Families with an open masonry fireplace lose most of its heat up the chimney. They need a wood-burning fireplace insert stove: a closed stove that slides into the opening, joins the liner already in the chimney, shows the fire and heats the living room. A trim round it must hide the gap to the masonry.

The owner loads logs by hand, sets the burning rate with one control that stays where it is left, and expects the glass to stay mostly clean. Mains power is available to help move warm air into the room. This should start by itself once the stove is warm, and the owner must be able to switch it on or off by hand. Electrical parts, and fire-side parts that wear, must be renewable from the room without pulling the stove out. Some houses have an outside-air duct at the side of the fireplace, which the stove must be able to use.

The maker is a sheet-metal and welding shop with an iron foundry. Its press brake bends to an inner radius of one sheet thickness, and a stamping die does not pay below 5,000 parts a year.

| Subject | Target or limit |
|---|---|
| Volume | 2,000 a year |
| Fireplace opening | 800 wide × 620 high × 520 mm deep |
| Trim | overlaps the opening by at least 15 mm at the sides and top |
| Chimney liner | 150 mm outside, vertical, flexible; axis 355 ± 10 mm behind the wall face |
| Logs | up to 450 mm long |
| Heat output | 10 kW |
| Visible glass | at least 440 × 270 mm |
| Door | opens at least 90°; fully open, it bears 250 N at the handle |
| Mass | at most 240 kg |
| Supply | 230 V, earthed, AS/NZS 3112 plug |

---

**1. What the opening and the fire ask for**

The opening fixes the outside and the logs fix the inside. A 450 mm log needs some 500 mm between the side linings. At an assumed 65% efficiency, 10 kW takes 10 / 0.65 = 15.4 kW of fuel. At 4.2 kWh/kg that is about 3.7 kg of wood an hour, a few logs at a time.

The hard mechanical case is the open door. Someone leans on the handle 651 mm from the hinge while a stop beside the hinge holds the door.

**2. A firebox in a jacket, with the fan underneath**

I weld a gas-tight firebox and put a 1 mm sheet jacket round it. Room air runs between the two: 30 mm behind the firebox and 24 mm above it.

The fan could stand behind the firebox. Its smallest side is 75 mm and the firebox ends at 463 mm, so the body would be about 539 mm deep against 520 allowed. The fan would also be out of reach. Under the floor it costs height, but it slides out to the front on a tray. It blows up the back, over the roof and out of a 492 × 26 mm slot above the door.

The walls are 6 mm S235, the floor and front plate 5 mm and the roof 8 mm, because the roof takes the hot gas on its way to the flue. Firebricks 32 mm thick line the walls and leave 533 mm between them.

**3. Two air supplies, one control**

- **Primary air** enters through a slot of about 1,250 mm² in the floor. Most of it climbs inside both door jambs and leaves through a long gap above the mouth, down the glass. Air let in only at the bottom would leave the glass to the smoke. Whether it now stays mostly clean must be shown by test burns.
- **The damper** is a 4 mm plate that swings on one bolt under the floor. A straight slide would need two guides in a hot, dusty place. A spring of 2 mm wire, 13 mm mean diameter and three coils has a rate of 70,000 × 2⁴ / (8 × 13³ × 3) = 21 N/mm. Pressed 6 mm, it gives 127 N, and friction holds the setting.
- **Secondary air** is never shut off. It rises at the back, warms in channels round the firebox and leaves through 95 holes in four stainless tubes, 910 mm² in all, to burn the smoke.

The tubes carry the baffle, a 32 mm ceramic fibre board of 1.8 kg. A 6 mm steel plate of the same outline would weigh 7.6 kg and could warp in the flame.

A tube 537 mm long grows about 6 mm when 600 K hotter (537 × 18×10⁻⁶ × 600). Each one therefore locks by a twist at the left and is free at the right. Tubes welded at both ends would bow, and could not be changed.

**4. A door that seals and must bear leaning on**

The door is grey iron with a glass-ceramic pane 5 mm thick. Fibreglass tape folds round the pane's edge, so the glass never touches iron. A 16 mm rope seals the door against the front plate. Pushing the handle down lifts a roller behind a ramp, which draws the door in. The roller then settles 0.5 mm past the crest, and the rope stays squeezed by 2.5 mm, or 16%.

Hidden hinges keep the front plain, but they put the stop only about 14 mm from the pin. At 250 N the stops carry 250 × 651 / 14 ≈ 12 kN. With both hinges sharing:

- Each 10 mm pin sees 3 kN per side on an arm of about 11.4 mm, counted 6 mm into the lug (6 + 1.6 + 15 / 4). That is 34 N·m, or about 350 MPa. Quenched and tempered 42CrMo4 yields above 650.
- Each S355 arm, 13 × 15 mm at its neck beside the stop, sees 81 N·m, or about 193 MPa.

Both stop faces on the door are milled in one plane to help the hinges share, but the play in their feet can still load one first.

**5. A trim that opens for service**

A one-piece iron frame would have to come off whole to reach the fan. I use four castings, together 918 × 638 mm. Their straps slide under button-head screws in the firebox. With two screws slack, the bottom casting slides 18 mm sideways and comes off over the air knob. Two wing nuts then free the fan tray, and a loop in the cord lets it slide out still wired.

**6. Wiring away from the heat**

The junction box lies low at the front, where the floor is coolest. A bright galvanised cover shields motor and wires from the floor above. A three-position switch selects on, off or automatic. In automatic, a disc switch pressed against the floor closes at 45 °C. The tray's box, the switch bracket and the firebox each have an earth lead.

**7. Making 2,000 a year**

- **Firebox, ducts and channels:** laser, press brake, MIG, then heat-resistant paint. Holes stay clear of bends, and tabs locate the floor and the fan bay's divider.
- **Collar:** laser-cut strip, rolled and seam welded.
- **Jacket, tray and electrical sheet parts:** laser, and press brake where they fold, with open corners.
- **Door and trim:** sand cast with 1.5° draft. Machining is kept to seats, pads, stops, the rope groove's corners and the holes.
- **Liner brackets and glass clips:** 6,000 and 20,000 a year, so these earn stamping dies.
- **Lever, catch, hinge arms and damper:** laser cut, with pivots drilled in a jig where they have one.
- **Air tubes:** sawn, milled for the twist lock and drilled in a jig.
- **Pins, roller and bush:** turned. **Grip and knob:** routed maple. **Badge:** die-cast zinc.
- **Bought:** bricks, baffle, glass, rope, tape, fan, switches, cord and fasteners.

**8. Assembly**

1. Weld the fan bay and shell onto the base, then add floor, riser and the ready-made air channels.
2. Add jambs, sill, deflector, front plate, ash lip, roof and collar. Test for leaks and paint.
3. Through the door, fit the two rear tubes, the baffle and the two front tubes, then floor and wall bricks.
4. Fit the deflector shield and the damper.
5. Slide in the bench-wired fan tray and connect the firebox earth.
6. Bolt on the hinges, hang the glazed door and set the catch.
7. Screw on jacket, access panels and liner brackets, and fit the levelling screws.
8. On site, slide on the left, top, right and bottom trim, tighten the screws and push the stove home.

**9. Check against the brief**

If one hinge takes the whole door load, its pin reaches about 700 MPa by the sum in part 4 and may bend, and its arm about 385, past its yield of 355 MPa. Before release, each hinge, with its lugs, stop and weld, must be made to bear that load alone with a margin, by a thicker pin and a wider neck.

| Target | Verdict |
|---|---|
| Opening 800 × 620 × 520 | Met: 780 over the side straps, 614 to the top straps, about 500 deep with screw heads |
| Trim overlap 15 | Met: 59 at each side, 18 at the top |
| Liner 150, axis at 355 ± 10 | Met: 153 bore, axis 354 behind the wall face |
| Logs 450 | Met: 533 between bricks; the mouth is 444 wide, so a long log goes in one end first |
| 10 kW | To be tested |
| Glass 440 × 270 | Met: 499 × 302, though the firebox mouth behind it is only about 230 high |
| Door 90° | Met: 103° |
| 250 N at the handle | Not shown: the sums in part 4 hold only if both hinges share; to be tested with the stronger hinges |
| Mass 240 kg | Met: about 190 kg as drawn (firebox 100, castings 40, bricks 28, the rest 23); 215 specified |
| 230 V, earthed, plug | Met as specified; earthing is tested on every stove |
| 2,000 a year | The processes above suit it; the hours for brake, welding and foundry are still to be worked out |
| Electrical and wearing parts renewable from the room | Met for fan tray, switch, tubes and bricks, which all come out forwards; open for the baffle |

**Weak spots**

- The baffle comes out only after the two front tubes and all the bricks, and then with little room. This must be tried before release; if it jams, the board must be split in two.
- Hinge and catch bolts are reached through the jacket's sides, so adjusting them means pulling the stove out.
- Outside air feeds the space under the floor, but that space stays open to the room. The stove does not run on outside air alone. The buyer has yet to say if that is enough; if not, the space must be closed off from the room.
- Small gaps remain between the fan's bay and the fire's air. The fan may lower the pressure at the fire's inlets by about 1 Pa, which is still to be tested; if smoke escapes, the gaps must be sealed.

design.py (build123d, millimetres) builds the pieces and their assembly, and ends with product, the parts list, where each made piece names the folder of its shop programs. Its other words: bodies: what moves as one, the first standing still; joins: how the copies of a body hold; joints: a tree, each at 0 in the pose drawn; after: joints that move first; holds_by: the pair that keeps a setting, or hand, or load; stops: copies that meet at the end of a range; cables: drawn only; order: each copy with the way it comes from, and how far; show: about six seconds of the product at work; beside: lies by the product; in_place: wound, tied or threaded where it sits; yearly: how many are made in a year; spec: the ratings, loads, sizes and flows of such a product. Part 1 of 3:

FILE: design.py
"""Wood-burning fireplace insert: a welded firebox in a sheet jacket, with a cast iron door and surround."""
from itertools import pairwise
from math import copysign, cos, radians, sin, tan

from build123d import *

# x = 0 is the middle of the stove, y = 0 the face of the front plate, z = 0 the hearth.

# Stock
THICK, WALL, PLATE, DUCT, SKIN, LIGHT = 8, 6, 5, 3, 1, 1.5  # a bend's inner radius is one thickness
PITCH = {4: 0.7, 5: 0.8, 6: 1, 8: 1.25, 12: 1.75}
CLEAR = {4: 4.5, 5: 5.5, 6: 6.6}
SUNK_HEAD = {4: 8.96, 5: 11.2}  # ISO 10642
TAPPING_PILOT, SMALL_PILOT = 3.2, 2.3
CAST_STOCK, PAD_STOCK = 3, 2

# Jacket
JACKET_X, JACKET_Y, JACKET_Z, FLANGE = 342, 494, 575, 20
TOP_SCREWS = [(s * (JACKET_X - FLANGE / 2), y) for s in (-1, 1) for y in (75, 455)]
TOP_HOLES = [(s * x, y) for s in (-1, 1) for x, y in [(249, 151), (263, 252), (113, 352), *((x, y) for x in (255, 296) for y in (34, 84, 134))]]
SIDE_HOLES = [(30 + 23 * k, 11) for k in range(6)]
KNOCKOUT, KNOCKOUT_AT, ADAPTER_HOLES = (140, 48), (273, 52), (157, 45)
NUT_Y, NUT_Z, NUT_AF, LEVELLING_L = 410, 8, 19, 25  # levelling nuts; their socket screws lift the back by up to 11
BACK_SCREWS = [(s * (JACKET_X - FLANGE / 2), z) for s in (-1, 1) for z in (150, 450)]
ACCESS, ACCESS_AT, ACCESS_LAP = (56, 400), (54, 309), (19, 20)  # opening to the hinge and catch bolts
ACCESS_SCREWS = [(0, s * (ACCESS[1] + ACCESS_LAP[1]) / 2) for s in (-1, 1)]
BASE_RIM, BASE_SCREW_Z, BASE_SIDE_SCREWS, BASE_BACK_SCREWS = 27, 18, (41, 87), (-250, 250)

# Flue
FLUE_Y, COLLAR_BORE, COLLAR_T, COLLAR_TOP, FLUE_D = JACKET_Y - 142, 153, 4, 584, 143  # socket for a 150 mm liner
LINER_ANGLES, LINER_R, LINER_SIZE, LINER_CORNER, LINER_HOLES = (-126, -90, -54), 81, (38, 20, 19), 2, (28, 13)

# Firebox
BOX_X, BOX_Y, FLOOR_Z, ROOF_Z = 298.5, 457, 92, 542  # inside
WALL_X, UNDER_Z = BOX_X + WALL, FLOOR_Z - PLATE
MOUTH_X, SILL_Z, MOUTH_Z, JAMB_Y, INTAKE_X = 222, 173, 422, 85, 224
PORT, PORT_Y, PORT_RISE = (40, 50), 32, 36  # from the sill into a jamb, and from the jamb to the deflector
DEFLECTOR_LIP, DEFLECTOR_Y, DEFLECTOR_ANGLE = (7, 405), 60, 55  # the gap to the baffle is larger than the flue
SHIELD, SHIELD_PITCH, FELT_T = (436, 85), 150, 6
CHANNEL_Y, CHANNEL_Z, CHANNEL_H, SIDE_DEEP, REAR_DEEP, RISER_W = 101, 360, 92, 40, 33, 76
BAFFLE_STOP, BAFFLE_STOP_Z = (14, 16), 470  # an ear on each channel cap keeps the baffle against the back
CHANNEL_X, REAR_Y = BOX_X - SIDE_DEEP, BOX_Y - REAR_DEEP
RETAINER_Y, RETAINER_L, RETAINER_DROP, TAB_X, TAB = 195, 190, 25, 130, (90, 55)
TUBE_D, TUBE_WALL, TUBE_L, TUBE_SLOPE, JET_SPAN, JET_DIP = 25, 1.5, 537, 2, 493, 20
TUBE_HOLE, TILT_HOLE, TUBE_TWIST = 25.5, 28, 37  # the right holes are taller: a tube tilts 21 degrees in them, and needs 17 to come out
TUBES = [(146 + 82 * k, 418 - 82 * k * tan(radians(TUBE_SLOPE))) for k in range(4)]
JETS = {"Front": (30, 3.75), "Second": (30, 3.5), "Third": (20, 3.25), "Rear": (15, 3.25)}
KEY, KEY_SLOT, KEY_X, KEY_SHIFT = 3, 4, -CHANNEL_X - DUCT / 2, 7
BAFFLE, BRICK_T, BRICK_W, BRICK_L, BRICK_GAP = (508, 318, 32), 32, 102, 229, 1
SLEEVE = (150, 50)
ASH_LIP, ASH_LIP_Z = (684, 46), 96
FLOOR_KEY_X, FLOOR_KEY = 200, 30  # a tab in a slot, welded shut, lets floor and shell meet one way only

# Surround: each faceplate is x, z of its lower left corner, width, height
FACE_Y, FACE_DEEP, FACE_WALL, RIM, FACE_PARTING, EDGE_R, DRAFT = -25, 23, 8, 6, 7, 4, 1.5
FACEPLATES = {"Top": (-459, 516, 816, 122), "Right": (359, 93, 100, 545), "Bottom": (-355, 0, 814, 91), "Left": (-459, 0, 102, 514)}
RECESSES, RECESS_DEEP = {"Top": (-421, 547, 670, 34), "Bottom": (-250, 14, 675, 33)}, 6
SLOTS = {"Top": [(-248, 551, 492, 26)], "Bottom": [(-243, 18, 492, 25), (60, 50, 80, 18)]}  # warm air out; room air in, damper lever, whose knob passes through
BADGE, BADGE_AT, BADGE_T, BADGE_BOSS, BADGE_PEG = (76, 46), (-299, 31), 3, 6, (20, 3)
BADGE_HOLES = [(BADGE_AT[0], BADGE_BOSS + 0.5), (BADGE_AT[0] + BADGE_PEG[0], BADGE_PEG[1] + 0.5)]
STRAP_T, STRAP_W, STRAP_END, PAD_W, PAD_PITCH, PAD_THREAD, SHORT_REACH, LONG_REACH = 5, 24, 8, 16, 14, 11, 28, 56
SIDE_SCREW_X, LONG_TAIL = 312, 6  # a hex key passes the rim of the open door, and the strap ends short of the front plate
STRAP_SLOT, STRAP_SLIDE, PAD_SEAT_R = 6.5, 18, 6  # with its screws slack, a faceplate slides off sideways
CABLE_NOTCH, CABLE_NOTCH_Z = (11, 16), 7.5  # deep and high, in the rims
# Each strap: x, z of its screw in the firebox, and the angle at which it runs to its faceplate
STRAPS = {"Top": [(s * 222, 564, 90) for s in (-1, 1)], "Bottom": [(s * 235, 33, 90) for s in (-1, 1)],
          "Left": [(-SIDE_SCREW_X, z, 180) for z in (210, 408)], "Right": [(SIDE_SCREW_X, z, 0) for z in (210, 408)]}
REACH = {"Top": SHORT_REACH, "Bottom": SHORT_REACH, "Left": LONG_REACH, "Right": LONG_REACH}
STRAP_Y = {"Top": -STRAP_T, "Bottom": -STRAP_T, "Left": 0, "Right": 0}  # front faces; the side straps lie back, clear of the swinging door
PLATE_SCREWS = [(x, z) for x, z, _ in STRAPS["Top"] + STRAPS["Bottom"]]
LUG, LUG_HOLE = (20, STRAP_W + 4), STRAPS["Right"][0][0] - WALL_X

# Door: depths count from its front face, rings from the edge of the window
DOOR, DOOR_Y, DOOR_Z, WINDOW, DOOR_PARTING = (690, 402), -37, 309, (499, 302), 5
DOOR_WALL, DOOR_DEEP, SEAT, LAND, GROOVE, GUIDE_PAD = 7, 27, 16.5, 32, 24, 15
GLASS_T, TAPE_T, TAPE_FREE = 5, 2.4, 3
GLASS_RING, SEAT_RING, CLIP_RING, LEDGE_RING, ROPE_RING, LAND_RING = 8, 12, 17.5, 24, 35, 47
ROPE_W, ROPE_D, ROPE_R, FRAME_W, CLIP, CLIP_R, CLIP_HOLE, CLIP_THREAD = 14, 16, 28, 10, (20, 16), 2, 14.5, 8
CORNER, RISER_PAD = [size / 2 + ROPE_RING - ROPE_R for size in WINDOW], 12  # centre of the rope's bend
LEDGE = SEAT + GLASS_T + 2 * TAPE_T + SKIN
CLIPS = [*((x, s * (WINDOW[1] / 2 + CLIP_RING), s * 90) for s in (-1, 1) for x in (-190, 0, 190)),
         *((s * (WINDOW[0] / 2 + CLIP_RING), z, 90 - s * 90) for s in (-1, 1) for z in (-90, 90))]
HINGE_X, HINGE_Y, LUG_Z, SET_SCREW_Z, WASHER_T, EYE_R, DOOR_SWING = 329, -21, 173, 186, 1.6, 8, 103
PIN_D, PIN_L, PIN_HEAD, PIN_GROOVE = 10, 50, (14, 3), (8, 5.5)  # the set screw stands in the groove
ARM_T, ARM_W, STOP_DEEP = 15, 14, 23  # the stop lies close to the pin, so arms and pins are sized for 250 N at the grip
LUG_W, LUG_T, LUG_DEEP = 24, 12, 31  # each arm lies between two lugs
LUG_SEAT, LUG_SEAT_X, LUG_SEAT_DEEP, GUIDE_SEAT, SEAT_R = (27, ARM_T + 2 * WASHER_T), 327.5, 7.5, (16, 70), 4  # milled
ARM_Z, PIN_Z = LUG_Z - LUG_SEAT[1] / 2, LUG_Z - LUG_SEAT[1] - LUG_T
FOOT, FOOT_Y = (46, 68), 54
FOOT_BOLTS = [(FOOT_Y + y, z) for y in (-12, 12) for z in (-24, 24)]  # their flanges stay 8 clear of the arm, for its weld

# Handle: y, z count from the lever's pivot
LEVER_X, LEVER_Y, LEVER_SLOT, HANDLE_SWING = -322, -14, (13, 57, -1.5), 36.5
GRIP, GRIP_Y, GRIP_TOP, GRIP_R, GRIP_EYE = (34, 18, 188), -57, 28, 3, (18, 64, -148)
TANG, TANG_Z, GRIP_SCREWS, GRIP_SCREW_Y, CAP, CAP_BORE_DEEP = (13, 50), -21, (-6, -39), 8, (9, 2.5), 6
ROLLER_ARM, ROLLER_D, ROLLER_BORE, ROLLER_L, DWELL, RAMP, DRAW_IN, OVER_CENTRE = 36, 16, 8.2, 8, 8, 26, 3, 0.5
PIVOT_D, PIVOT_M, AXLE_D, AXLE_L, AXLE_GROOVE, AXLE_GROOVE_AT = 10, 8, 8, 19, (6, 0.8), 16.5  # groove for DIN 6799 6
GUIDE, GUIDE_BOLT_Z, GUIDE_THREAD = (16, 12, 52), 18, 9.5  # the bolts stay off the bottom with both spacers out
GUIDE_X = LEVER_X + THICK / 2 + WASHER_T + GUIDE[0] / 2

# Damper
DAMPER_AT, DAMPER_POSE, DAMPER_OPEN, DAMPER_SHUT, DAMPER_T, DAMPER_W, DAMPER_L, DAMPER_KNEE, DAMPER_DROP = (87, 45), 18, -11, 28.5, 4, 26, 128, 40, 26
KNOB, KNOB_R, KERF_DEEP, KNOB_SCREW, KNOB_HOLE = (30, 32, 15), 5, 23, 12, 11.5
INLET_W, INLET_R, BLADE_W, BLADE_ANGLE = 26, (44, 72), 32, -9.5
BUSH_D, BUSH_L, BUSH_FLANGE, SPRING_D, SPRING_WIRE, SPRING_L = 10, 25, (16, 2), 15, 2, 17
INLET = [Vector(DAMPER_AT) + Vector(r, 0).rotate(Axis.Z, BLADE_ANGLE + DAMPER_SHUT) for r in INLET_R]

# Blower and wiring
BAY_X, DIVIDER_KEY_Y = (-230, 52), 200  # the blower draws from a bay of its own; the fire, from the space round it
TONGUE_Y, TONGUE_Z = (-11.5, -15.5), (8, 59, 83)  # follows the back of the bottom faceplate, 1.5 clear
BLOWER_X, BLOWER_Y, BLOWER_W, BLOWER_H, WHEEL_D, OUTLET_H, MOTOR_TABS = -48, 365, 184, 75, 60, 38, 12
TRAY_X, TRAY_Y, TRAY_Z, TRAY_EAR, WING_NUTS = (-202, 48), 15, DUCT + LIGHT, (11, 26), [(-212, 30), (83, 30)]
BLOWER_STUDS = [(BLOWER_X + s * 70, BLOWER_Y - 88) for s in (-1, 1)]
COVER, COVER_AT, HAT_FOOT = (216, 96, 77.5), (sum(TRAY_X) / 2, 213), 15
JBOX, JBOX_AT, LEADS_Z, EARTH_X, FUSE_X, FUSE_D = (88, 80, 45), (-115, 70), 24, 22, 27, 12.7  # low, and under the sill, where the floor is coolest
EARTH_FAN = -90  # the earth leads of cord, switch bracket and firebox each have a ring terminal, fanned out on the box's stud
CORD_X, CABLE_X, LEADS_X, CORD_D, LOOP_X, RUN_Y, BOND_AT = -27, 0, 27, 6.8, -190, -6.5, (-275, 50)
LID_STUDS, COVER_STUDS = [[(x + s * (size[0] + HAT_FOOT + 3) / 2, y) for s in (-1, 1)] for size, (x, y) in ((JBOX, JBOX_AT), (COVER, COVER_AT))]
THERMOSTAT_AT, THERMOSTAT_PITCH, THERMOSTAT_RISE = (-25, 57), 24, 4.6
LEAF_T, LEAF_W, LEAF_Y, LEAF_FREE = 0.8, 34, (40, 75, 140, 164), 3  # bent 3 degrees further than it sits, it presses the thermal switch on the floor with 4 N
LEAF_STUDS = [(THERMOSTAT_AT[0] + s * 9, LEAF_Y[-1] - 11) for s in (-1, 1)]
TRAY_STUDS = BLOWER_STUDS + LID_STUDS + LEAF_STUDS + COVER_STUDS
SWITCH_Y, SWITCH_Z, SWITCH_CUT, SWITCH_BRACKET, SWITCH_SCREWS = -11, 72, (13.5, 8.5), (88, 14.5, 74), [(-378, z) for z in (88, 88 + PAD_PITCH)]
SWITCH_BRACKET_Z, TABS, SWITCH_EARTH, TERMINAL_T, LOCK_T = 40, (-4.5, 0, 4.5), (-432, 96), 0.8, 0.5
P_CLIP_AT, P_CLIP_D, P_CLIP_T, P_CLIP_W, P_CLIP_REACH = (-404, 48), 6.5, 1.2, 10, 11

ON_Z = (Align.CENTER, Align.CENTER, Align.MIN)
UNDER = (Align.CENTER, Align.CENTER, Align.MAX)
LOW = (Align.CENTER, Align.MIN)


def polar(r, angle):
    return r * cos(radians(angle)), r * sin(radians(angle))


def facing(at, way):
    """A place whose z axis points the given way."""
    return Plane(at, z_dir=way).location


def across(y):
    """The x, z plane at y; its normal points to the room."""
    return Plane.XZ.offset(-y)


def bent(t, *points):
    """Section of a sheet of thickness t that lies to the left of the line through the points."""
    near = [Vector(p) for p in points]
    left = [Vector(a.Y - b.Y, b.X - a.X).normalized() for a, b in pairwise(near)]
    far = [p + (u + v) * t / (1 + u.dot(v)) for p, (u, v) in zip(near, pairwise([left[0], *left, left[-1]]))]
    with BuildSketch() as section:
        Polygon(*near, *far[::-1], align=None)
        for p, q, (u, v) in zip(near[1:], far[1:], pairwise(left)):
            for corner, r in zip((p, q) if u.cross(v).Z > 0 else (q, p), (2 * t, t)):
                fillet(section.vertices().sort_by_distance(corner)[0], r)
    return section.sketch


def holes(plane, points, d, depth=10):
    with Locations(plane), Locations(*points):
        Hole(d / 2, depth)


def tapped(plane, points, d, depth):
    """Blind threads, with the tap drill three pitches deeper."""
    holes(plane, points, d, depth)
    holes(plane, points, d - PITCH[d], depth + 3 * PITCH[d])


def opening(plane, at, size, r=2, depth=10):
    with BuildSketch(plane) as outline, Locations(at):
        RectangleRounded(*size, r)
    extrude(outline.sketch, depth, both=True, mode=Mode.SUBTRACT)


def ring(by):
    """The size of a rectangle that runs round the door's window at this distance."""
    return WINDOW[0] + 2 * by, WINDOW[1] + 2 * by


def pads(name):
    """The two screws of each strap of a faceplate."""
    return [[Vector(x, z) + Vector(polar(REACH[name] + k * PAD_PITCH, a)) for k in (0, 1)] for x, z, a in STRAPS[name]]


# ---- Firebox: a weldment, whose single plates keep the datum of the welding fixture; but for collar and ash lip

def make_base():
    x, y = JACKET_X - SKIN, JACKET_Y - SKIN
    with BuildPart() as base:
        with BuildSketch(Plane.XZ):
            add(bent(DUCT, (-x, BASE_RIM), (-x, 0), (x, 0), (x, BASE_RIM)))
        extrude(amount=2 * DUCT - y)
        with BuildSketch(Plane.YZ):
            add(bent(DUCT, (0, 0), (y, 0), (y, BASE_RIM)))
        extrude(amount=JACKET_X - FLANGE - 2, both=True)
        holes(Plane.YZ, [(y, BASE_SCREW_Z) for y in BASE_SIDE_SCREWS], 5, JACKET_X)
        holes(across(y), [(x, BASE_SCREW_Z) for x in BASE_BACK_SCREWS], 5)
        holes(Plane.XY, WING_NUTS, 6)
        opening(Plane.XY, (BAY_X[1] + DUCT / 2, DIVIDER_KEY_Y), (DUCT + 1, FLOOR_KEY + 1), 0.5)
    return base.part


def make_shell():
    with BuildPart() as shell:
        with BuildSketch(Plane.XY.offset(DUCT)):
            add(bent(WALL, (WALL_X, PLATE), (WALL_X, BOX_Y + WALL), (-WALL_X, BOX_Y + WALL), (-WALL_X, PLATE)))
        extrude(amount=ROOF_Z - DUCT)
        opening(across(BOX_Y), (BLOWER_X, DUCT), (BLOWER_W, 2 * OUTLET_H))
        opening(across(BOX_Y), (FLOOR_KEY_X, FLOOR_Z - PLATE / 2), (FLOOR_KEY + 1, PLATE + 1), 0.5)
        opening(Plane.YZ, KNOCKOUT_AT, (SLEEVE[0] - 10, SLEEVE[1] - 10), 3, JACKET_X)
        holes(Plane.YZ.offset(-BOX_X), [(y, DOOR_Z + z) for y, z in FOOT_BOLTS], 6)
        holes(Plane.YZ.offset(BOX_X), [(y, DOOR_Z + s * ARM_Z + z) for y, z in FOOT_BOLTS for s in (-1, 1)], 6)
    return shell.part


def make_front_plate():
    with BuildPart() as plate:
        with BuildSketch(Plane.XZ):
            with Locations((0, DUCT)):
                Rectangle(2 * WALL_X, ROOF_Z + THICK - DUCT, align=LOW)
                Rectangle(2 * INTAKE_X, UNDER_Z - DUCT, align=LOW, mode=Mode.SUBTRACT)
            with Locations(*[(x, JACKET_Z - SKIN) for x, _, _ in STRAPS["Top"]]):  # these ears also carry the jacket
                RectangleRounded(STRAP_W + 6, 40, 2, align=(Align.CENTER, Align.MAX))
            with Locations((0, SILL_Z)):
                Rectangle(2 * MOUTH_X, MOUTH_Z - SILL_Z, align=LOW, mode=Mode.SUBTRACT)
        extrude(amount=-PLATE)
        holes(Plane.XZ, PLATE_SCREWS, 5)
        holes(Plane.XZ, [BOND_AT], 4)
    return plate.part


def make_lug():
    """Carries a side strap."""
    with BuildPart() as lug:
        with BuildSketch() as outline:
            Rectangle(*LUG, align=(Align.MIN, Align.CENTER))
            fillet(outline.vertices().group_by(Axis.X)[-1], 3)
        extrude(amount=PLATE)
        holes(Plane.XY, [(LUG_HOLE, 0)], 5)
    return lug.part


def make_floor():
    with BuildPart() as floor:
        with BuildSketch(Plane.XY.offset(UNDER_Z)) as outline:
            with Locations((0, PLATE)):
                Rectangle(2 * BOX_X, BOX_Y - PLATE, align=LOW)
            fillet(outline.vertices().group_by(Axis.Y)[-1], WALL)
            with Locations((FLOOR_KEY_X, BOX_Y)):
                Rectangle(FLOOR_KEY, WALL, align=LOW)
            SlotArc(Edge.make_line(*INLET), INLET_W, mode=Mode.SUBTRACT)  # primary air
        extrude(amount=PLATE)
        holes(Plane.XY.offset(FLOOR_Z), [DAMPER_AT], 5)
        opening(Plane.XY.offset(FLOOR_Z), (0, (REAR_Y + BOX_Y) / 2), (RISER_W - 16, REAR_DEEP - 13), 3)  # secondary air
    return floor.part


def make_roof():
    with BuildPart() as roof:
        with BuildSketch(Plane.XY.offset(ROOF_Z)) as outline:
            with Locations((0, PLATE)):  # laps half of the wall, for a corner weld
                Rectangle(2 * BOX_X + WALL, BOX_Y - PLATE + WALL / 2, align=LOW)
            fillet(outline.vertices().group_by(Axis.Y)[-1], 1.5 * WALL)
        extrude(amount=THICK)
        holes(Plane.XY.offset(ROOF_Z), [(0, FLUE_Y)], FLUE_D)
    return roof.part


def make_collar():
    with BuildPart() as collar:
        with BuildSketch():
            Circle(COLLAR_BORE / 2 + COLLAR_T)
            Circle(COLLAR_BORE / 2, mode=Mode.SUBTRACT)
        extrude(amount=COLLAR_TOP - ROOF_Z - THICK)
    return collar.part


def make_ash_lip():
    with BuildPart() as lip:
        with BuildSketch() as outline:
            Rectangle(*ASH_LIP, align=(Align.CENTER, Align.MAX))
            fillet(outline.vertices().group_by(Axis.Y)[0], 3)
        extrude(amount=PLATE)
    return lip.part


def make_sill():
    with BuildPart() as sill:
        with BuildSketch(Plane.YZ):
            add(bent(DUCT, (JAMB_Y, FLOOR_Z), (JAMB_Y, SILL_Z), (PLATE, SILL_Z)))
        extrude(amount=MOUTH_X, both=True)
        holes(across(JAMB_Y), [(x, FLOOR_Z + BRICK_T + 15) for x in (-20, 0, 20)], 5)  # pilot air
    return sill.part


def make_jamb():
    """Upside down it is the left one."""
    half = (ROOF_Z - FLOOR_Z) / 2
    with BuildPart() as jamb:
        with BuildSketch():
            add(bent(DUCT, (BOX_X, JAMB_Y), (MOUTH_X, JAMB_Y), (MOUTH_X, PLATE)))
        extrude(amount=half, both=True)
        for s in (-1, 1):
            opening(Plane.YZ.offset(MOUTH_X), (PORT_Y, s * (half - PORT_RISE)), PORT, 4)
    return jamb.part


SLANT = Plane((0, *DEFLECTOR_LIP), (1, 0, 0), (0, *polar(1, DEFLECTOR_ANGLE - 90)))  # the deflector's face to the fire
SHIELD_BOLTS = [(k * SHIELD_PITCH, -SHIELD[1] / 2) for k in (-1, 0, 1)]


def make_deflector():
    knee = DEFLECTOR_LIP[1] + (DEFLECTOR_Y - DEFLECTOR_LIP[0]) * tan(radians(DEFLECTOR_ANGLE))
    with BuildPart() as deflector:
        with BuildSketch(Plane.YZ):
            add(bent(DUCT, DEFLECTOR_LIP, (DEFLECTOR_Y, knee), (DEFLECTOR_Y, ROOF_Z)))
        extrude(amount=MOUTH_X, both=True)
        holes(SLANT, SHIELD_BOLTS, 8)
    return deflector.part


def make_shield(t=LIGHT, hole=8):
    """The holes leave it room to grow; the felt has the same outline."""
    with BuildPart() as shield:
        with BuildSketch():
            RectangleRounded(*SHIELD, 3, align=(Align.CENTER, Align.MAX))
        extrude(amount=t)
        holes(Plane.XY, SHIELD_BOLTS, hole)
    return shield.part

def make_side_channel(side):
    with BuildPart() as channel:
        with BuildSketch(across(CHANNEL_Y)):
            add(bent(DUCT, (BOX_X, CHANNEL_Z + CHANNEL_H), (CHANNEL_X, CHANNEL_Z + CHANNEL_H), (CHANNEL_X, CHANNEL_Z), (BOX_X, CHANNEL_Z)))
        extrude(amount=CHANNEL_Y - BOX_Y)
        fillet(channel.edges().filter_by(Axis.Z).group_by(Axis.Y)[-1].group_by(Axis.X)[-1], WALL)
        opening(Plane.YZ.offset(CHANNEL_X), (BOX_Y, CHANNEL_Z + CHANNEL_H / 2), (2 * REAR_DEEP - 12, CHANNEL_H - 40), 3)
        if side > 0:
            with BuildSketch(Plane.YZ.offset(CHANNEL_X)), Locations(*[(y, z + (TILT_HOLE - TUBE_HOLE) / 2) for y, z in TUBES]):
                SlotOverall(TILT_HOLE, TUBE_HOLE, rotation=90)
            extrude(amount=DUCT, mode=Mode.SUBTRACT)
        else:  # the left holes have keys
            holes(Plane.YZ.offset(CHANNEL_X), TUBES, TUBE_HOLE)
            with Locations(*[(-KEY_X, y, z + TUBE_D / 2) for y, z in TUBES]):
                Box(DUCT, KEY, 2 * KEY)
            mirror(about=Plane.YZ, mode=Mode.REPLACE)
    return channel.part


def make_rear_channel():
    with BuildPart() as channel:
        with BuildSketch(Plane.YZ):
            add(bent(DUCT, (BOX_Y, CHANNEL_Z + CHANNEL_H), (REAR_Y, CHANNEL_Z + CHANNEL_H), (REAR_Y, CHANNEL_Z), (BOX_Y, CHANNEL_Z)))
        extrude(amount=CHANNEL_X, both=True)
        opening(Plane.XY.offset(CHANNEL_Z), (0, BOX_Y), (RISER_W - 10, REAR_DEEP + 1), 3)
    return channel.part


def make_duct(width, deep, length):
    """A U that stands along z and is open toward +y."""
    with BuildPart() as duct:
        with BuildSketch():
            add(bent(DUCT, (-width / 2, 0), (-width / 2, -deep), (width / 2, -deep), (width / 2, 0)))
        extrude(amount=length)
    return duct.part


def make_riser():
    return make_duct(RISER_W, REAR_DEEP, CHANNEL_Z - FLOOR_Z)


def make_blower_duct():
    return make_duct(BLOWER_W + 2 * DUCT, OUTLET_H + DUCT, BOX_Y - BLOWER_Y - DUCT)


def make_bay_wall():
    """Left side and back of the blower's bay."""
    with BuildPart() as wall:
        with BuildSketch(Plane.XY.offset(DUCT)):
            add(bent(DUCT, (BAY_X[0], PLATE), (BAY_X[0], BLOWER_Y), (BAY_X[1], BLOWER_Y)))
        extrude(amount=UNDER_Z - DUCT)
        opening(across(BLOWER_Y), (BLOWER_X, DUCT), (BLOWER_W, 2 * OUTLET_H))
    return wall.part


def make_bay_divider():
    """Right side of the bay. Its tongue reaches into the bottom faceplate and parts the slot; the tray's ear passes under it."""
    (near, far), (low, step, high) = TONGUE_Y, TONGUE_Z
    back, ear, gap = BLOWER_Y + DUCT, TRAY_Y + TRAY_EAR[1] + 4, TRAY_Z + LIGHT
    with BuildPart() as divider:
        with BuildSketch(Plane.YZ.offset(BAY_X[1])) as outline:
            Polygon((near, low), (0, low), (0, gap), (ear, gap), (ear, DUCT), (back, DUCT), (back, UNDER_Z), (0, UNDER_Z), (0, high), (far, high), (far, step), (near, step), align=None)
            fillet(outline.vertices().filter_by(lambda v: v.X < 0), 1.5)
            with Locations((DIVIDER_KEY_Y, 0)):  # a tab in a slot of the base
                Rectangle(FLOOR_KEY, DUCT, align=LOW)
        extrude(amount=DUCT)
    return divider.part


def make_channel_cap():
    """The origin is its lower corner at the wall."""
    high = BAFFLE_STOP_Z - CHANNEL_Z
    with BuildPart() as cap:
        with BuildSketch() as outline:
            Rectangle(SIDE_DEEP, high, align=(Align.MAX, Align.MIN))
            with Locations((-SIDE_DEEP, high)):
                Rectangle(*BAFFLE_STOP, align=Align.MAX)
            fillet(outline.vertices(), 1.5)
        extrude(amount=DUCT / 2, both=True)
    return cap.part


def make_side_retainer():
    with BuildPart() as retainer:
        with BuildSketch(Plane.XZ):
            add(bent(DUCT, (SIDE_DEEP - BRICK_T - BRICK_GAP, -RETAINER_DROP), (0, -2), (0, 30)))
        extrude(amount=RETAINER_L / 2, both=True)
    return retainer.part


def make_rear_retainer():
    with BuildPart() as retainer:
        with BuildSketch():
            RectangleRounded(*TAB, 6, align=LOW)
        extrude(amount=DUCT)
    return retainer.part


def make_sleeve():
    """Leads outside air from the knock-out to the space under the floor."""
    with BuildPart() as sleeve:
        with BuildSketch(Plane.YZ):
            RectangleRounded(*SLEEVE, 2 * DUCT)
            offset(amount=-DUCT, mode=Mode.SUBTRACT)
        extrude(amount=JACKET_X - SKIN - WALL_X - 1)
    return sleeve.part


KEYWAY = [(-TUBE_L / 2 - KEY_SLOT, KEY_SHIFT), (KEY_X, KEY_SHIFT), (KEY_X, -0.5)]
JET_WAY = Vector(0, *polar(1, 180 + JET_DIP))


def jets(name):
    count = JETS[name][0]
    return [Vector(JET_SPAN * (k / (count - 1) - 0.5), 0, 0) + JET_WAY * TUBE_D / 2 for k in range(count)]


def make_air_tube(name):
    with BuildPart() as tube:
        with BuildSketch(Plane.YZ):
            Circle(TUBE_D / 2)
            Circle(TUBE_D / 2 - TUBE_WALL, mode=Mode.SUBTRACT)
        extrude(amount=TUBE_L / 2, both=True)
        with BuildSketch():  # twist lock
            for a, b in pairwise(KEYWAY):
                SlotArc(Edge.make_line(a, b), KEY_SLOT)
        extrude(amount=TUBE_D, mode=Mode.SUBTRACT)
        with Locations(*[facing(p, JET_WAY) for p in jets(name)]):
            Hole(JETS[name][1] / 2, 2 * TUBE_WALL)
    return tube.part


def make_block(*size):
    """Firebricks and the baffle board."""
    with BuildPart() as block:
        Box(*size, align=ON_Z)
    return block.part


# ---- Jacket

def make_jacket_top():
    y, z = JACKET_Y - SKIN, JACKET_Z - SKIN
    with BuildPart() as top:
        with BuildSketch(Plane.YZ):
            add(bent(SKIN, (0, z + 12), (0, z), (y, z), (y, 0)))
        extrude(amount=JACKET_X, both=True)
        holes(Plane.XY.offset(z), [(0, FLUE_Y)], COLLAR_BORE + 2 * COLLAR_T + 3)
        holes(Plane.XY.offset(z), TOP_SCREWS, CLEAR[5])
        holes(Plane.XY.offset(z), TOP_HOLES + [Vector(0, FLUE_Y) + Vector(polar(LINER_R + LINER_HOLES[0], a)) for a in LINER_ANGLES], TAPPING_PILOT)
        holes(across(y), BACK_SCREWS + [(x, BASE_SCREW_Z) for x in BASE_BACK_SCREWS], CLEAR[5] + 0.5)
    return top.part


def make_jacket_side(side):
    x, y, z, wall = JACKET_X, JACKET_Y - SKIN, JACKET_Z - SKIN, Plane.YZ.offset(JACKET_X)
    with BuildPart() as panel:
        with BuildSketch(Plane.XZ):
            add(bent(SKIN, (x, 0), (x, z), (x - FLANGE, z)))
        extrude(amount=2 * SKIN - y)
        with BuildSketch():
            add(bent(SKIN, (x, 0), (x, y), (x - FLANGE, y)))
        extrude(amount=z - 2 * SKIN)
        with BuildSketch(wall), Locations(KNOCKOUT_AT):  # outside air knock-out, on four bridges
            Rectangle(KNOCKOUT[0] + LIGHT, KNOCKOUT[1] + LIGHT)
            Rectangle(KNOCKOUT[0] - LIGHT, KNOCKOUT[1] - LIGHT, mode=Mode.SUBTRACT)
            with GridLocations(KNOCKOUT[0] * 2 / 3, 1, 2, 1):
                Rectangle(LIGHT, 2 * KNOCKOUT[1], mode=Mode.SUBTRACT)
        extrude(amount=-SKIN, mode=Mode.SUBTRACT)
        holes(wall, [Vector(KNOCKOUT_AT) + p.position for p in GridLocations(*ADAPTER_HOLES, 2, 2)] + SIDE_HOLES, TAPPING_PILOT)
        holes(wall, [Vector(ACCESS_AT) + Vector(p) for p in ACCESS_SCREWS], TAPPING_PILOT)
        holes(wall, [(y, BASE_SCREW_Z) for y in BASE_SIDE_SCREWS], CLEAR[5] + 0.5)
        holes(Plane.XY.offset(z), TOP_SCREWS[2:], TAPPING_PILOT)
        holes(across(y), BACK_SCREWS[2:], TAPPING_PILOT)
        opening(wall, ACCESS_AT, ACCESS, 5)
        for _, strap_z, _ in STRAPS["Right"]:
            opening(wall, (0, strap_z), (2 * STRAP_T + 3, STRAP_W + 4), 1)
        opening(wall, (NUT_Y, 0), (NUT_AF - 3, 2 * NUT_Z + 22), 1)
        if side < 0:
            mirror(about=Plane.YZ, mode=Mode.REPLACE)
    return panel.part


def make_access_panel():
    with BuildPart() as panel:
        with BuildSketch():
            RectangleRounded(*[a + 2 * lap for a, lap in zip(ACCESS, ACCESS_LAP)], 3)
        extrude(amount=SKIN)
        holes(Plane.XY, ACCESS_SCREWS, CLEAR[5])
    return panel.part


def make_liner_bracket():
    foot, width, high = LINER_SIZE
    with BuildPart() as bracket:
        with BuildSketch(Plane.XZ):
            add(bent(LIGHT, (0, high), (0, 0), (foot, 0)))
        extrude(amount=width / 2, both=True)
        fillet(bracket.edges().filter_by(Axis.Z).group_by(Axis.X)[-1] + bracket.edges().filter_by(Axis.X).group_by(Axis.Z)[-1], LINER_CORNER)
        holes(Plane.XY, [(LINER_HOLES[0], 0)], CLEAR[5])
        holes(Plane.YZ, [(0, LINER_HOLES[1])], CLEAR[5])
    return bracket.part


# ---- Castings: the front face lies on y = 0, and all walls draw away from a flat parting inside the front wall

def drafted(x, z, w, h, r, y, front, back, draft=DRAFT):
    """A block that reaches from its outline at y to the front and back."""
    with BuildPart() as block:
        for amount in filter(None, (front, -back)):
            with BuildSketch(across(y)), Locations((x + w / 2, z + h / 2)):
                RectangleRounded(w, h, r)
            extrude(amount=amount, taper=draft)
    return block.part


def hollow(x, z, w, h, r, y, deep, root=2):
    """A pocket with its floor at y, open to the back."""
    pocket = drafted(x, z, w, h, r, y, 0, deep, -DRAFT)
    return pocket.fillet(root, pocket.edges().group_by(Axis.Y)[0])


def centred(size, x=0, z=0):
    return x - size[0] / 2, z - size[1] / 2, *size


def all_pads(name):
    """The two screws of each pad, and how deep it reaches."""
    switch = [(*map(Vector, SWITCH_SCREWS), FACE_DEEP - SKIN)] if name == "Left" else []
    return [(a, b, STRAP_Y[name] - FACE_Y) for a, b in pads(name)] + switch


def pad_seat(a, b):
    """Corners of the milled seat on a pad, less their radius."""
    along = (b - a).normalized()
    side = along.rotate(Axis.Z, 90) * (STRAP_W / 2 - PAD_SEAT_R)
    first, last = a - along * (PAD_W / 2 + 1 + PAD_SEAT_R), b + along * (STRAP_END + 1 - PAD_SEAT_R)
    return [first - side, last - side, last + side, first + side]


def cast_faceplate(name):
    x, z, w, h = FACEPLATES[name]
    with BuildPart() as plate:
        add(drafted(x, z, w, h, EDGE_R + 1, FACE_PARTING, FACE_PARTING, FACE_DEEP - FACE_PARTING))
        fillet(plate.edges().group_by(Axis.Y)[0], EDGE_R)
        add(hollow(x + RIM, z + RIM, w - 2 * RIM, h - 2 * RIM, 4, FACE_WALL, FACE_DEEP), mode=Mode.SUBTRACT)
        for a, b, deep in all_pads(name):
            with BuildSketch(across(FACE_WALL)):
                SlotArc(Edge.make_line(a, b), PAD_W)
                if name == "Bottom":  # these pads run into the rim
                    with Locations(b):
                        Rectangle(PAD_W, h - b.Y - RIM / 2, align=LOW)
            extrude(amount=FACE_WALL - deep - PAD_STOCK, taper=DRAFT)
        if name in ("Left", "Bottom"):  # cord and switch cable pass behind the rims, and the cord leaves at the left
            add(hollow(x - 10, CABLE_NOTCH_Z, w + 20 if name == "Left" else 25, CABLE_NOTCH[1], 3, FACE_DEEP - CABLE_NOTCH[0], FACE_DEEP, 1), mode=Mode.SUBTRACT)
        if name in RECESSES:
            x, z, w, h = RECESSES[name]
            add(drafted(x - 9, z - 9, w + 18, h + 18, 10, FACE_WALL, 0, 4))
            recess = drafted(x, z, w, h, 6, 0, 0, RECESS_DEEP, 10)
            add(recess.fillet(2, recess.edges().group_by(Axis.Y)[-1]), mode=Mode.SUBTRACT)
            fillet(plate.faces().sort_by(Axis.Y)[0].inner_wires()[0].edges(), 2)
            for slot in SLOTS[name]:
                add(drafted(*slot, 4, FACE_PARTING, FACE_PARTING, FACE_PARTING, -DRAFT), mode=Mode.SUBTRACT)
        if name == "Left":  # notch for the switch bracket
            add(hollow(x - 10, SWITCH_BRACKET_Z - 2, 20, SWITCH_BRACKET[2] + 4, 3, FACE_WALL, FACE_DEEP, 1), mode=Mode.SUBTRACT)
        for root in plate.faces().filter_by_position(Axis.Y, FACE_WALL - 0.1, FACE_WALL + 0.1).sort_by(SortBy.AREA)[-1].inner_wires():
            fillet(root.edges(), 2)
    return plate.part


def make_faceplate(name):
    with BuildPart() as plate:
        add(cast_faceplate(name))
        for a, b, deep in all_pads(name):
            with BuildSketch(across(deep)):
                Polygon(*pad_seat(a, b), align=None)
                offset(amount=PAD_SEAT_R)
            extrude(amount=-FACE_DEEP, mode=Mode.SUBTRACT)
            tapped(across(deep), [a, b], 5, PAD_THREAD)
        if name == "Bottom":
            for x, d in BADGE_HOLES:
                holes(Plane.XZ, [(x, BADGE_AT[1])], d)
    return plate.part


def make_strap(reach):
    """The slot for the firebox screw is open to the side in the short strap, and to the end in the long one."""
    tail, way = (STRAP_END, 90) if reach == SHORT_REACH else (LONG_TAIL, 180)
    with BuildPart() as strap:
        with BuildSketch():
            with Locations((-tail, 0)):
                RectangleRounded(tail + reach + PAD_PITCH + STRAP_END, STRAP_W, 4, align=(Align.MIN, Align.CENTER))
            SlotArc(Edge.make_line((0, 0), polar(STRAP_W, way)), STRAP_SLOT, mode=Mode.SUBTRACT)
        extrude(amount=-STRAP_T)
        with Locations(*[facing((reach + k * PAD_PITCH, 0, -STRAP_T), (0, 0, -1)) for k in (0, 1)]):
            CounterSinkHole(CLEAR[5] / 2, SUNK_HEAD[5] / 2, counter_sink_angle=90)
    return strap.part


def make_badge():
    a, b = BADGE[0] / 2, BADGE[1] / 2
    with BuildPart() as badge:
        for mode, levels in ((Mode.ADD, ((0, 0), (BADGE_T, 0.2))), (Mode.SUBTRACT, ((BADGE_T - 1, 3.5), (BADGE_T, 3)))):
            for z, inset in levels:
                with BuildSketch(Plane.XY.offset(z)):
                    Ellipse(a - inset, b - inset)
            loft(mode=mode)
        for x, d, length in ((0, BADGE_BOSS, FACE_WALL - 1), (*BADGE_PEG, 3)):  # screw boss and peg
            with Locations((x, 0)):
                Cone(d / 2 - length / 30, d / 2, length, align=UNDER)
        Cone(SMALL_PILOT / 2 + 0.2, SMALL_PILOT / 2 - 0.05, FACE_WALL - 1, align=UNDER, mode=Mode.SUBTRACT)
    return badge.part


def cast_door():
    inner, outer = ring(LAND_RING)[0] / 2 + 1, DOOR[0] / 2 - RIM
    with BuildPart() as door:
        add(drafted(*centred(DOOR), EDGE_R + 1, DOOR_PARTING, DOOR_PARTING, DOOR_DEEP - DOOR_PARTING))
        add(drafted(*centred(WINDOW), 2, DOOR_PARTING, DOOR_PARTING, SEAT, -DRAFT), mode=Mode.SUBTRACT)
        fillet(door.faces().sort_by(Axis.Y)[0].edges(), EDGE_R)
        # the back is: rope groove, ledge for the clips, seat for the glass, pockets for latch and hinges
        add(drafted(*centred(ring(LAND_RING)), ROPE_R + LAND_RING - ROPE_RING, DOOR_DEEP, 0, LAND - DOOR_DEEP))
        for s in (-1, 1):  # the groove's corners are cast solid, to carry the risers
            add(hollow(*centred((2 * (CORNER[0] - RISER_PAD), ROPE_W), 0, s * (CORNER[1] + ROPE_R)), 6, GROOVE, LAND), mode=Mode.SUBTRACT)
            add(hollow(*centred((ROPE_W, 2 * (CORNER[1] - RISER_PAD)), s * (CORNER[0] + ROPE_R)), 6, GROOVE, LAND), mode=Mode.SUBTRACT)
        add(hollow(*centred(ring(LEDGE_RING)), ROPE_R + LEDGE_RING - ROPE_RING, LEDGE, LAND, 1), mode=Mode.SUBTRACT)
        add(hollow(*centred(ring(SEAT_RING)), 4, SEAT, LAND, 1), mode=Mode.SUBTRACT)
        for x in (inner, -outer):
            add(hollow(x, -LUG_Z - 9, outer - inner, 2 * LUG_Z + 18, 6, DOOR_WALL, LAND), mode=Mode.SUBTRACT)
        for z, high in ((LUG_Z - CAST_STOCK, 2 * LUG_T), (PIN_Z, LUG_T + CAST_STOCK)):  # hinge lugs
            for s in (-1, 1):
                add(drafted(*centred((LUG_W, high), HINGE_X + 1, s * (z + high / 2)), 3, DOOR_WALL, 0, LUG_DEEP - DOOR_WALL))
        add(drafted(*centred((20, GUIDE[2] + 8), GUIDE_X + 4), 3, DOOR_WALL, 0, GUIDE_PAD + CAST_STOCK - DOOR_WALL))
        add(drafted(*centred(LEVER_SLOT[:2], LEVER_X, LEVER_SLOT[2]), 2, DOOR_PARTING, DOOR_PARTING, DOOR_PARTING, -DRAFT), mode=Mode.SUBTRACT)
    return door.part


def groove_corners():
    """Both sides of each corner of the rope groove, for the cutter: a radius, and the ends of a straight, an arc and a straight."""
    (x, z), run = CORNER, RISER_PAD + 2 * SEAT_R
    return [(r, [(sx * a, sz * b) for a, b in ((x - run, z + r), (x, z + r), (x + r, z), (x + r, z - run))][::sx * sz])
            for sx in (-1, 1) for sz in (-1, 1) for r in (ROPE_R - ROPE_W / 2 + SEAT_R, ROPE_R + ROPE_W / 2 - SEAT_R)]


def make_door():
    with BuildPart() as door:
        add(cast_door())
        with BuildSketch(across(LUG_SEAT_DEEP)), Locations(*[(LUG_SEAT_X, s * ARM_Z) for s in (-1, 1)]):
            RectangleRounded(*LUG_SEAT, SEAT_R)
        with BuildSketch(across(STOP_DEEP)), Locations(*[(DOOR[0] / 2, s * ARM_Z) for s in (-1, 1)]):  # both stops in one plane, so they share the load
            Rectangle(*LUG_SEAT)
        with BuildSketch(across(GROOVE)):
            for r, (a, b, c, d) in groove_corners():
                SlotArc(Wire([Edge.make_line(a, b), Edge.make_tangent_arc(b, Vector(b) - Vector(a), c), Edge.make_line(c, d)]), 2 * SEAT_R)
        with BuildSketch(across(GUIDE_PAD)), Locations((GUIDE_X + 1, 0)):
            RectangleRounded(*GUIDE_SEAT, SEAT_R)
        extrude(amount=-LAND, mode=Mode.SUBTRACT)
        tapped(across(LEDGE), [(x, z) for x, z, _ in CLIPS], 4, CLIP_THREAD)
        tapped(across(GUIDE_PAD), [(GUIDE_X, s * GUIDE_BOLT_Z) for s in (-1, 1)], 5, GUIDE_THREAD)
        holes(across(LUG_DEEP), [(HINGE_X, s * SET_SCREW_Z) for s in (-1, 1)], 5, LUG_DEEP - HINGE_Y + DOOR_Y)
        holes(Plane.XY, [(HINGE_X, HINGE_Y - DOOR_Y)], PIN_D + 0.1, DOOR[1])
    return door.part

def make_rope():
    """Drawn at its free height, as it lies in its groove with the door open; the front plate squeezes it by 3, and by 2.5 once the latch is home."""
    with BuildPart() as rope:
        with BuildSketch(across(GROOVE)):
            RectangleRounded(*ring(ROPE_RING + ROPE_W / 2), ROPE_R + ROPE_W / 2)
            offset(amount=-ROPE_W, mode=Mode.SUBTRACT)
        extrude(amount=-ROPE_D)
        fillet(rope.faces().filter_by(Axis.Y).edges(), ROPE_W / 2 - 2)
    return rope.part


def make_pane():
    with BuildPart() as pane:
        Box(*ring(GLASS_RING), GLASS_T, align=ON_Z)
    return pane.part


def make_tape():
    """Folded in a U round the edge of the pane; the frames squeeze it to TAPE_T."""
    with BuildPart() as tape:
        Box(*ring(GLASS_RING + TAPE_FREE), GLASS_T + 2 * TAPE_FREE)
        Box(*ring(GLASS_RING), GLASS_T, mode=Mode.SUBTRACT)
        Box(*ring(1), 3 * GLASS_T, mode=Mode.SUBTRACT)
    return tape.part


def make_glass_frame():
    """An L along two edges of the pane."""
    x, y = [v / 2 for v in ring(SEAT_RING - 0.6)]
    with BuildPart() as frame:
        with BuildSketch() as outline:
            Polygon((x, y), (-x, y), (-x, y - FRAME_W), (x - FRAME_W, y - FRAME_W), (x - FRAME_W, FRAME_W + 0.8 - y), (x, FRAME_W + 0.8 - y), align=None)
            fillet(outline.vertices().group_by(Axis.Y)[-1], 4)
        extrude(amount=SKIN)
    return frame.part


def make_glass_clip():
    with BuildPart() as clip:
        with BuildSketch(), Locations((CLIP[0] / 2 - CLIP_HOLE, 0)):
            RectangleRounded(*CLIP, CLIP_R)
        extrude(amount=LIGHT)
        holes(Plane.XY, [(0, 0)], CLEAR[4])
    return clip.part


def make_hinge_arm():
    """A gooseneck round the door's rim, which meets it end on at full opening; the origin is the pin."""
    foot, start, end = WALL_X + PLATE - HINGE_X, FOOT_Y - FOOT[0] / 2 - HINGE_Y, FOOT_Y + FOOT[0] / 2 - 6 - HINGE_Y
    rim = DOOR_Y + STOP_DEEP - HINGE_Y
    stop = [Vector(p).rotate(Axis.Z, DOOR_SWING) for p in ((EYE_R, 0), (EYE_R, rim), (18, rim))]
    with BuildPart() as arm:
        with BuildSketch() as outline:
            Polygon((0, -EYE_R), *stop, (foot + ARM_W, 19), (foot + ARM_W, start), (foot + ARM_W / 2, end), (foot, end), (foot, start - 8), (foot - 3, 20), (-30, 16), (-30, -EYE_R), align=None)
            fillet(outline.vertices().filter_by(lambda v: v.X < -2), 2)
            Circle(EYE_R)
        extrude(amount=ARM_T / 2, both=True)
        holes(Plane.XY, [(0, 0)], PIN_D + 0.2)
    return arm.part


def make_hinge_pin():
    """Goes in from the pocket in the door's back, so the open door is unhung from the room; the origin is under the head."""
    with BuildPart() as pin:
        Cylinder(PIN_D / 2, PIN_L, align=ON_Z)
        chamfer(pin.edges().sort_by(Axis.Z)[-1], 1)
        Cylinder(PIN_HEAD[0] / 2, PIN_HEAD[1], align=UNDER)
        with BuildSketch(Plane.XY.offset(SET_SCREW_Z - PIN_Z)):
            Circle(PIN_D)
            Circle(PIN_GROOVE[0] / 2, mode=Mode.SUBTRACT)
        extrude(amount=PIN_GROOVE[1] / 2, both=True, mode=Mode.SUBTRACT)
    return pin.part


def make_foot(t=PLATE):
    with BuildPart() as foot:
        with BuildSketch(), Locations((FOOT_Y, 0)):
            RectangleRounded(*FOOT, 4)
        extrude(amount=t)
        holes(Plane.XY, FOOT_BOLTS, 8)  # play to set the door
    return foot.part


def make_catch():
    """The origin is the lever's pivot. The roller climbs the finger's ramp, passes its crest and sinks into the throat, where the rope holds it."""
    cam, r = ROLLER_ARM - ROLLER_D / 2, ROLLER_D / 2
    back, end, high, tip = ROLLER_ARM + r + 2, FOOT_Y + FOOT[0] / 2 - LEVER_Y, FOOT[1] / 2, polar(cam - DRAW_IN, -RAMP)
    with BuildPart() as catch:
        with BuildSketch() as outline:
            Polygon(polar(cam, -DWELL), (cam - OVER_CENTRE, 0), (cam - OVER_CENTRE, r), (back, r), (back, -high), (end, -high), (end, high), (cam, high),
                    (cam - 11, high - 11), (cam - 11, tip[1]), tip, align=None)
            fillet(outline.vertices().filter_by(lambda v: v.Y > 1 or v.X > back - 1), 4)
        extrude(amount=PLATE)
        holes(Plane.XY, [(y - LEVER_Y, z) for y, z in FOOT_BOLTS], CLEAR[6])
    return catch.part


def make_lever():
    front, top, bottom = GRIP_Y - TANG[0], TANG_Z + TANG[1] / 2, TANG_Z - TANG[1] / 2
    with BuildPart() as lever:
        with BuildSketch() as outline:
            Polygon((front, top), (front, bottom), (GRIP_Y, bottom), (GRIP_Y, -36), (-31, -27), (-17, -27), (ROLLER_ARM + 9, -8),
                    (ROLLER_ARM + 9, 9), (-14, 14.5), (GRIP_Y + 3, 2), (GRIP_Y, top), align=None)
            fillet(outline.vertices(), 2)
        extrude(amount=THICK / 2, both=True)
        holes(Plane.XY, [(0, 0)], PIVOT_D + 0.1)
        holes(Plane.XY, [(ROLLER_ARM, 0)], AXLE_D + 0.1)
        holes(Plane.XY, [(GRIP_Y - GRIP_SCREW_Y, z) for z in GRIP_SCREWS], 4)
    return lever.part


def make_roller_pin():
    with BuildPart() as pin:
        Cylinder(AXLE_D / 2, AXLE_L, align=ON_Z)
        chamfer(pin.edges().sort_by(Axis.Z)[-1], 0.4)
        with BuildSketch(Plane.XY.offset(AXLE_GROOVE_AT)):
            Circle(AXLE_D)
            Circle(AXLE_GROOVE[0] / 2, mode=Mode.SUBTRACT)
        extrude(amount=AXLE_GROOVE[1], mode=Mode.SUBTRACT)
    return pin.part


def make_guide():
    with BuildPart() as guide:
        Box(*GUIDE)
        holes(Plane.XZ, [(0, s * GUIDE_BOLT_Z) for s in (-1, 1)], CLEAR[5])
        holes(Plane.YZ, [(0, 0)], PIVOT_M)
    return guide.part


def make_latch_spacer():
    with BuildPart() as spacer:
        with BuildSketch():
            RectangleRounded(GUIDE[0], GUIDE[2], 2)
        extrude(amount=SKIN)
        holes(Plane.XY, [(0, s * GUIDE_BOLT_Z) for s in (-1, 1)], CLEAR[5])
    return spacer.part


def make_roller():
    with BuildPart() as roller:
        Cylinder(ROLLER_D / 2, ROLLER_L, align=ON_Z)
        chamfer(roller.edges().sort_by(Axis.Z)[-1], 0.4)
        Hole(ROLLER_BORE / 2)
    return roller.part


def make_grip():
    """The origin is the middle of the top edge of its back; z points out of the back."""
    width, thick, length = GRIP
    side = Plane.YZ.offset(width / 2)
    screws = [(z - GRIP_TOP, -GRIP_SCREW_Y) for z in GRIP_SCREWS]
    with BuildPart() as grip:
        with BuildSketch():
            RectangleRounded(width, length, GRIP_R + 1, align=(Align.CENTER, Align.MAX))
            with Locations((0, GRIP_EYE[2])):
                SlotOverall(GRIP_EYE[1], GRIP_EYE[0], rotation=90, mode=Mode.SUBTRACT)
        extrude(amount=-thick)
        fillet(grip.faces().filter_by(Axis.Z).edges(), GRIP_R)
        with BuildSketch(), Locations((0, TANG_Z - GRIP_TOP)):
            SlotCenterToCenter(TANG[1], THICK + 0.2, rotation=90)
        extrude(amount=-TANG[0], mode=Mode.SUBTRACT)
        holes(side, screws, CAP[0], CAP_BORE_DEEP)
        holes(side, screws, CLEAR[4], width - CAP_BORE_DEEP)  # the screws bear in both cheeks
    return grip.part


def make_grip_cap():
    with BuildPart() as cap:
        Cylinder(CAP[0] / 2 - 0.05, CAP[1], align=ON_Z)
    return cap.part


# ---- Air control

def make_damper():
    """The origin is the pivot, on the face that rubs on the floor."""
    with BuildPart() as damper:
        with BuildSketch(Plane.YZ):
            add(bent(DAMPER_T, (0, 0), (-DAMPER_KNEE, 0), (-DAMPER_KNEE, -DAMPER_DROP), (-DAMPER_L, -DAMPER_DROP)))
        extrude(amount=DAMPER_W / 2, both=True)
        with BuildSketch():  # the blade
            SlotArc(Edge.make_line((0, 0), polar(INLET_R[1], BLADE_ANGLE)), BLADE_W)
        extrude(amount=-DAMPER_T)
        holes(Plane.XY, [(0, 0)], BUSH_D)
        holes(Plane.XY.offset(-DAMPER_DROP), [(0, KERF_DEEP - KNOB_SCREW - DAMPER_L)], 4)
    return damper.part


def make_damper_bush():
    with BuildPart() as bush:
        Cylinder(BUSH_D / 2 - 0.1, BUSH_L, align=ON_Z)
        Cylinder(BUSH_FLANGE[0] / 2, BUSH_FLANGE[1], align=ON_Z)
        Hole(CLEAR[5] / 2)
    return bush.part


def make_damper_spring():
    return make_washer(SPRING_D - 2 * SPRING_WIRE, SPRING_D, SPRING_L)


def make_knob():
    """The origin is the middle of the kerf's mouth."""
    with BuildPart() as knob:
        with BuildSketch():
            RectangleRounded(*KNOB[:2], KNOB_R + 2, align=(Align.CENTER, Align.MAX))
        extrude(amount=KNOB[2] / 2, both=True)
        fillet(knob.faces().filter_by(Axis.Z).edges(), KNOB_R)
        Box(2 * KNOB[0], 2 * KERF_DEEP, DAMPER_T + 0.3, mode=Mode.SUBTRACT)
        with Locations(facing((0, -KNOB_SCREW, -KNOB[2] / 2), (0, 0, -1))):
            CounterSinkHole(CLEAR[4] / 2, SUNK_HEAD[4] / 2, KNOB_HOLE, 90)
    return knob.part


# ---- Blower and wiring

def make_tray():
    (left, _), (right, _) = WING_NUTS
    with BuildPart() as tray:
        with BuildSketch() as outline:
            with Locations((sum(TRAY_X) / 2, TRAY_Y)):
                Rectangle(TRAY_X[1] - TRAY_X[0], BLOWER_Y - TRAY_Y, align=LOW)
            with Locations(((left + right) / 2, TRAY_Y)):
                Rectangle(right - left + 2 * TRAY_EAR[0], TRAY_EAR[1], align=LOW)
            fillet(outline.vertices(), 2)
            for x, y in WING_NUTS:  # open to the rear: with the nuts slack the tray slides out
                SlotArc(Edge.make_line((x, y), (x, y + 20)), 7, mode=Mode.SUBTRACT)
        extrude(amount=LIGHT)
        holes(Plane.XY, TRAY_STUDS, 4)
    return tray.part


def make_junction_box():
    w, d, h = JBOX[0] / 2 - SKIN, JBOX[1] / 2, JBOX[2] - 2 * SKIN
    with BuildPart() as box:
        with BuildSketch(Plane.YZ):
            add(bent(SKIN, (-d, h), (-d, 0), (d, 0), (d, h)))
        extrude(amount=w, both=True)
        with BuildSketch(across(d)):  # for the strain reliefs
            with Locations((CORD_X, LEADS_Z), (CABLE_X, LEADS_Z)):
                Circle(6)
            with Locations((0, LEADS_Z)):
                Rectangle(2 * w, 10.8, mode=Mode.INTERSECT)
        extrude(amount=SKIN, mode=Mode.SUBTRACT)
        holes(across(d), [(LEADS_X, LEADS_Z)], 12)
        holes(across(-d), [(FUSE_X, LEADS_Z)], FUSE_D)
        holes(Plane.XY, [(EARTH_X, 0)], 4)
    return box.part


def make_hat(width, length, high):
    """A hat section with a stud hole in each foot."""
    w, h = width / 2, high - SKIN
    with BuildPart() as hat:
        with BuildSketch(Plane.XZ):
            add(bent(SKIN, (-w - HAT_FOOT, 0), (-w, 0), (-w, h), (w, h), (w, 0), (w + HAT_FOOT, 0)))
        extrude(amount=length / 2, both=True)
        holes(Plane.XY, [(s * (width + HAT_FOOT + 3) / 2, 0) for s in (-1, 1)], CLEAR[4] + 1)
    return hat.part


def make_junction_lid():
    return make_hat(*JBOX)


def make_blower_cover():
    """A bright heat shield between the fire bed and the motor, box and wires, with air on both sides."""
    front, back = JAMB_Y - COVER_AT[1], BLOWER_Y - 3 - COVER_AT[1]
    with BuildPart() as cover:
        add(make_hat(*COVER))
        with BuildSketch(Plane.XY.offset(COVER[2])) as outline:
            with Locations((0, front)):
                Rectangle(COVER[0] - 8, back - front, align=LOW)
            with Locations((0, back)):  # wider over the motor
                Rectangle(COVER[0] + 2 * HAT_FOOT, back - COVER[1] / 2 - 12, align=(Align.CENTER, Align.MAX))
            fillet(outline.vertices(), 3)
        extrude(amount=-SKIN)
    return cover.part


def make_leaf():
    """Carries the thermal switch."""
    high = UNDER_Z - THERMOSTAT_RISE - LEAF_T - TRAY_Z
    with BuildPart() as leaf:
        with BuildSketch(Plane.YZ.offset(THERMOSTAT_AT[0])):
            add(bent(LEAF_T, *zip(LEAF_Y, (high, high, 0, 0))))
        extrude(amount=LEAF_W / 2, both=True)
        holes(Plane.XY, LEAF_STUDS, CLEAR[4])
        holes(Plane.XY.offset(high), [THERMOSTAT_AT], 16)
        holes(Plane.XY.offset(high), [Vector(THERMOSTAT_AT) + Vector(s * THERMOSTAT_PITCH / 2, 0) for s in (-1, 1)], SMALL_PILOT)
    return leaf.part


SWITCH_X, SWITCH_BACK = FACEPLATES["Left"][0] + 1, FACE_Y + FACE_DEEP
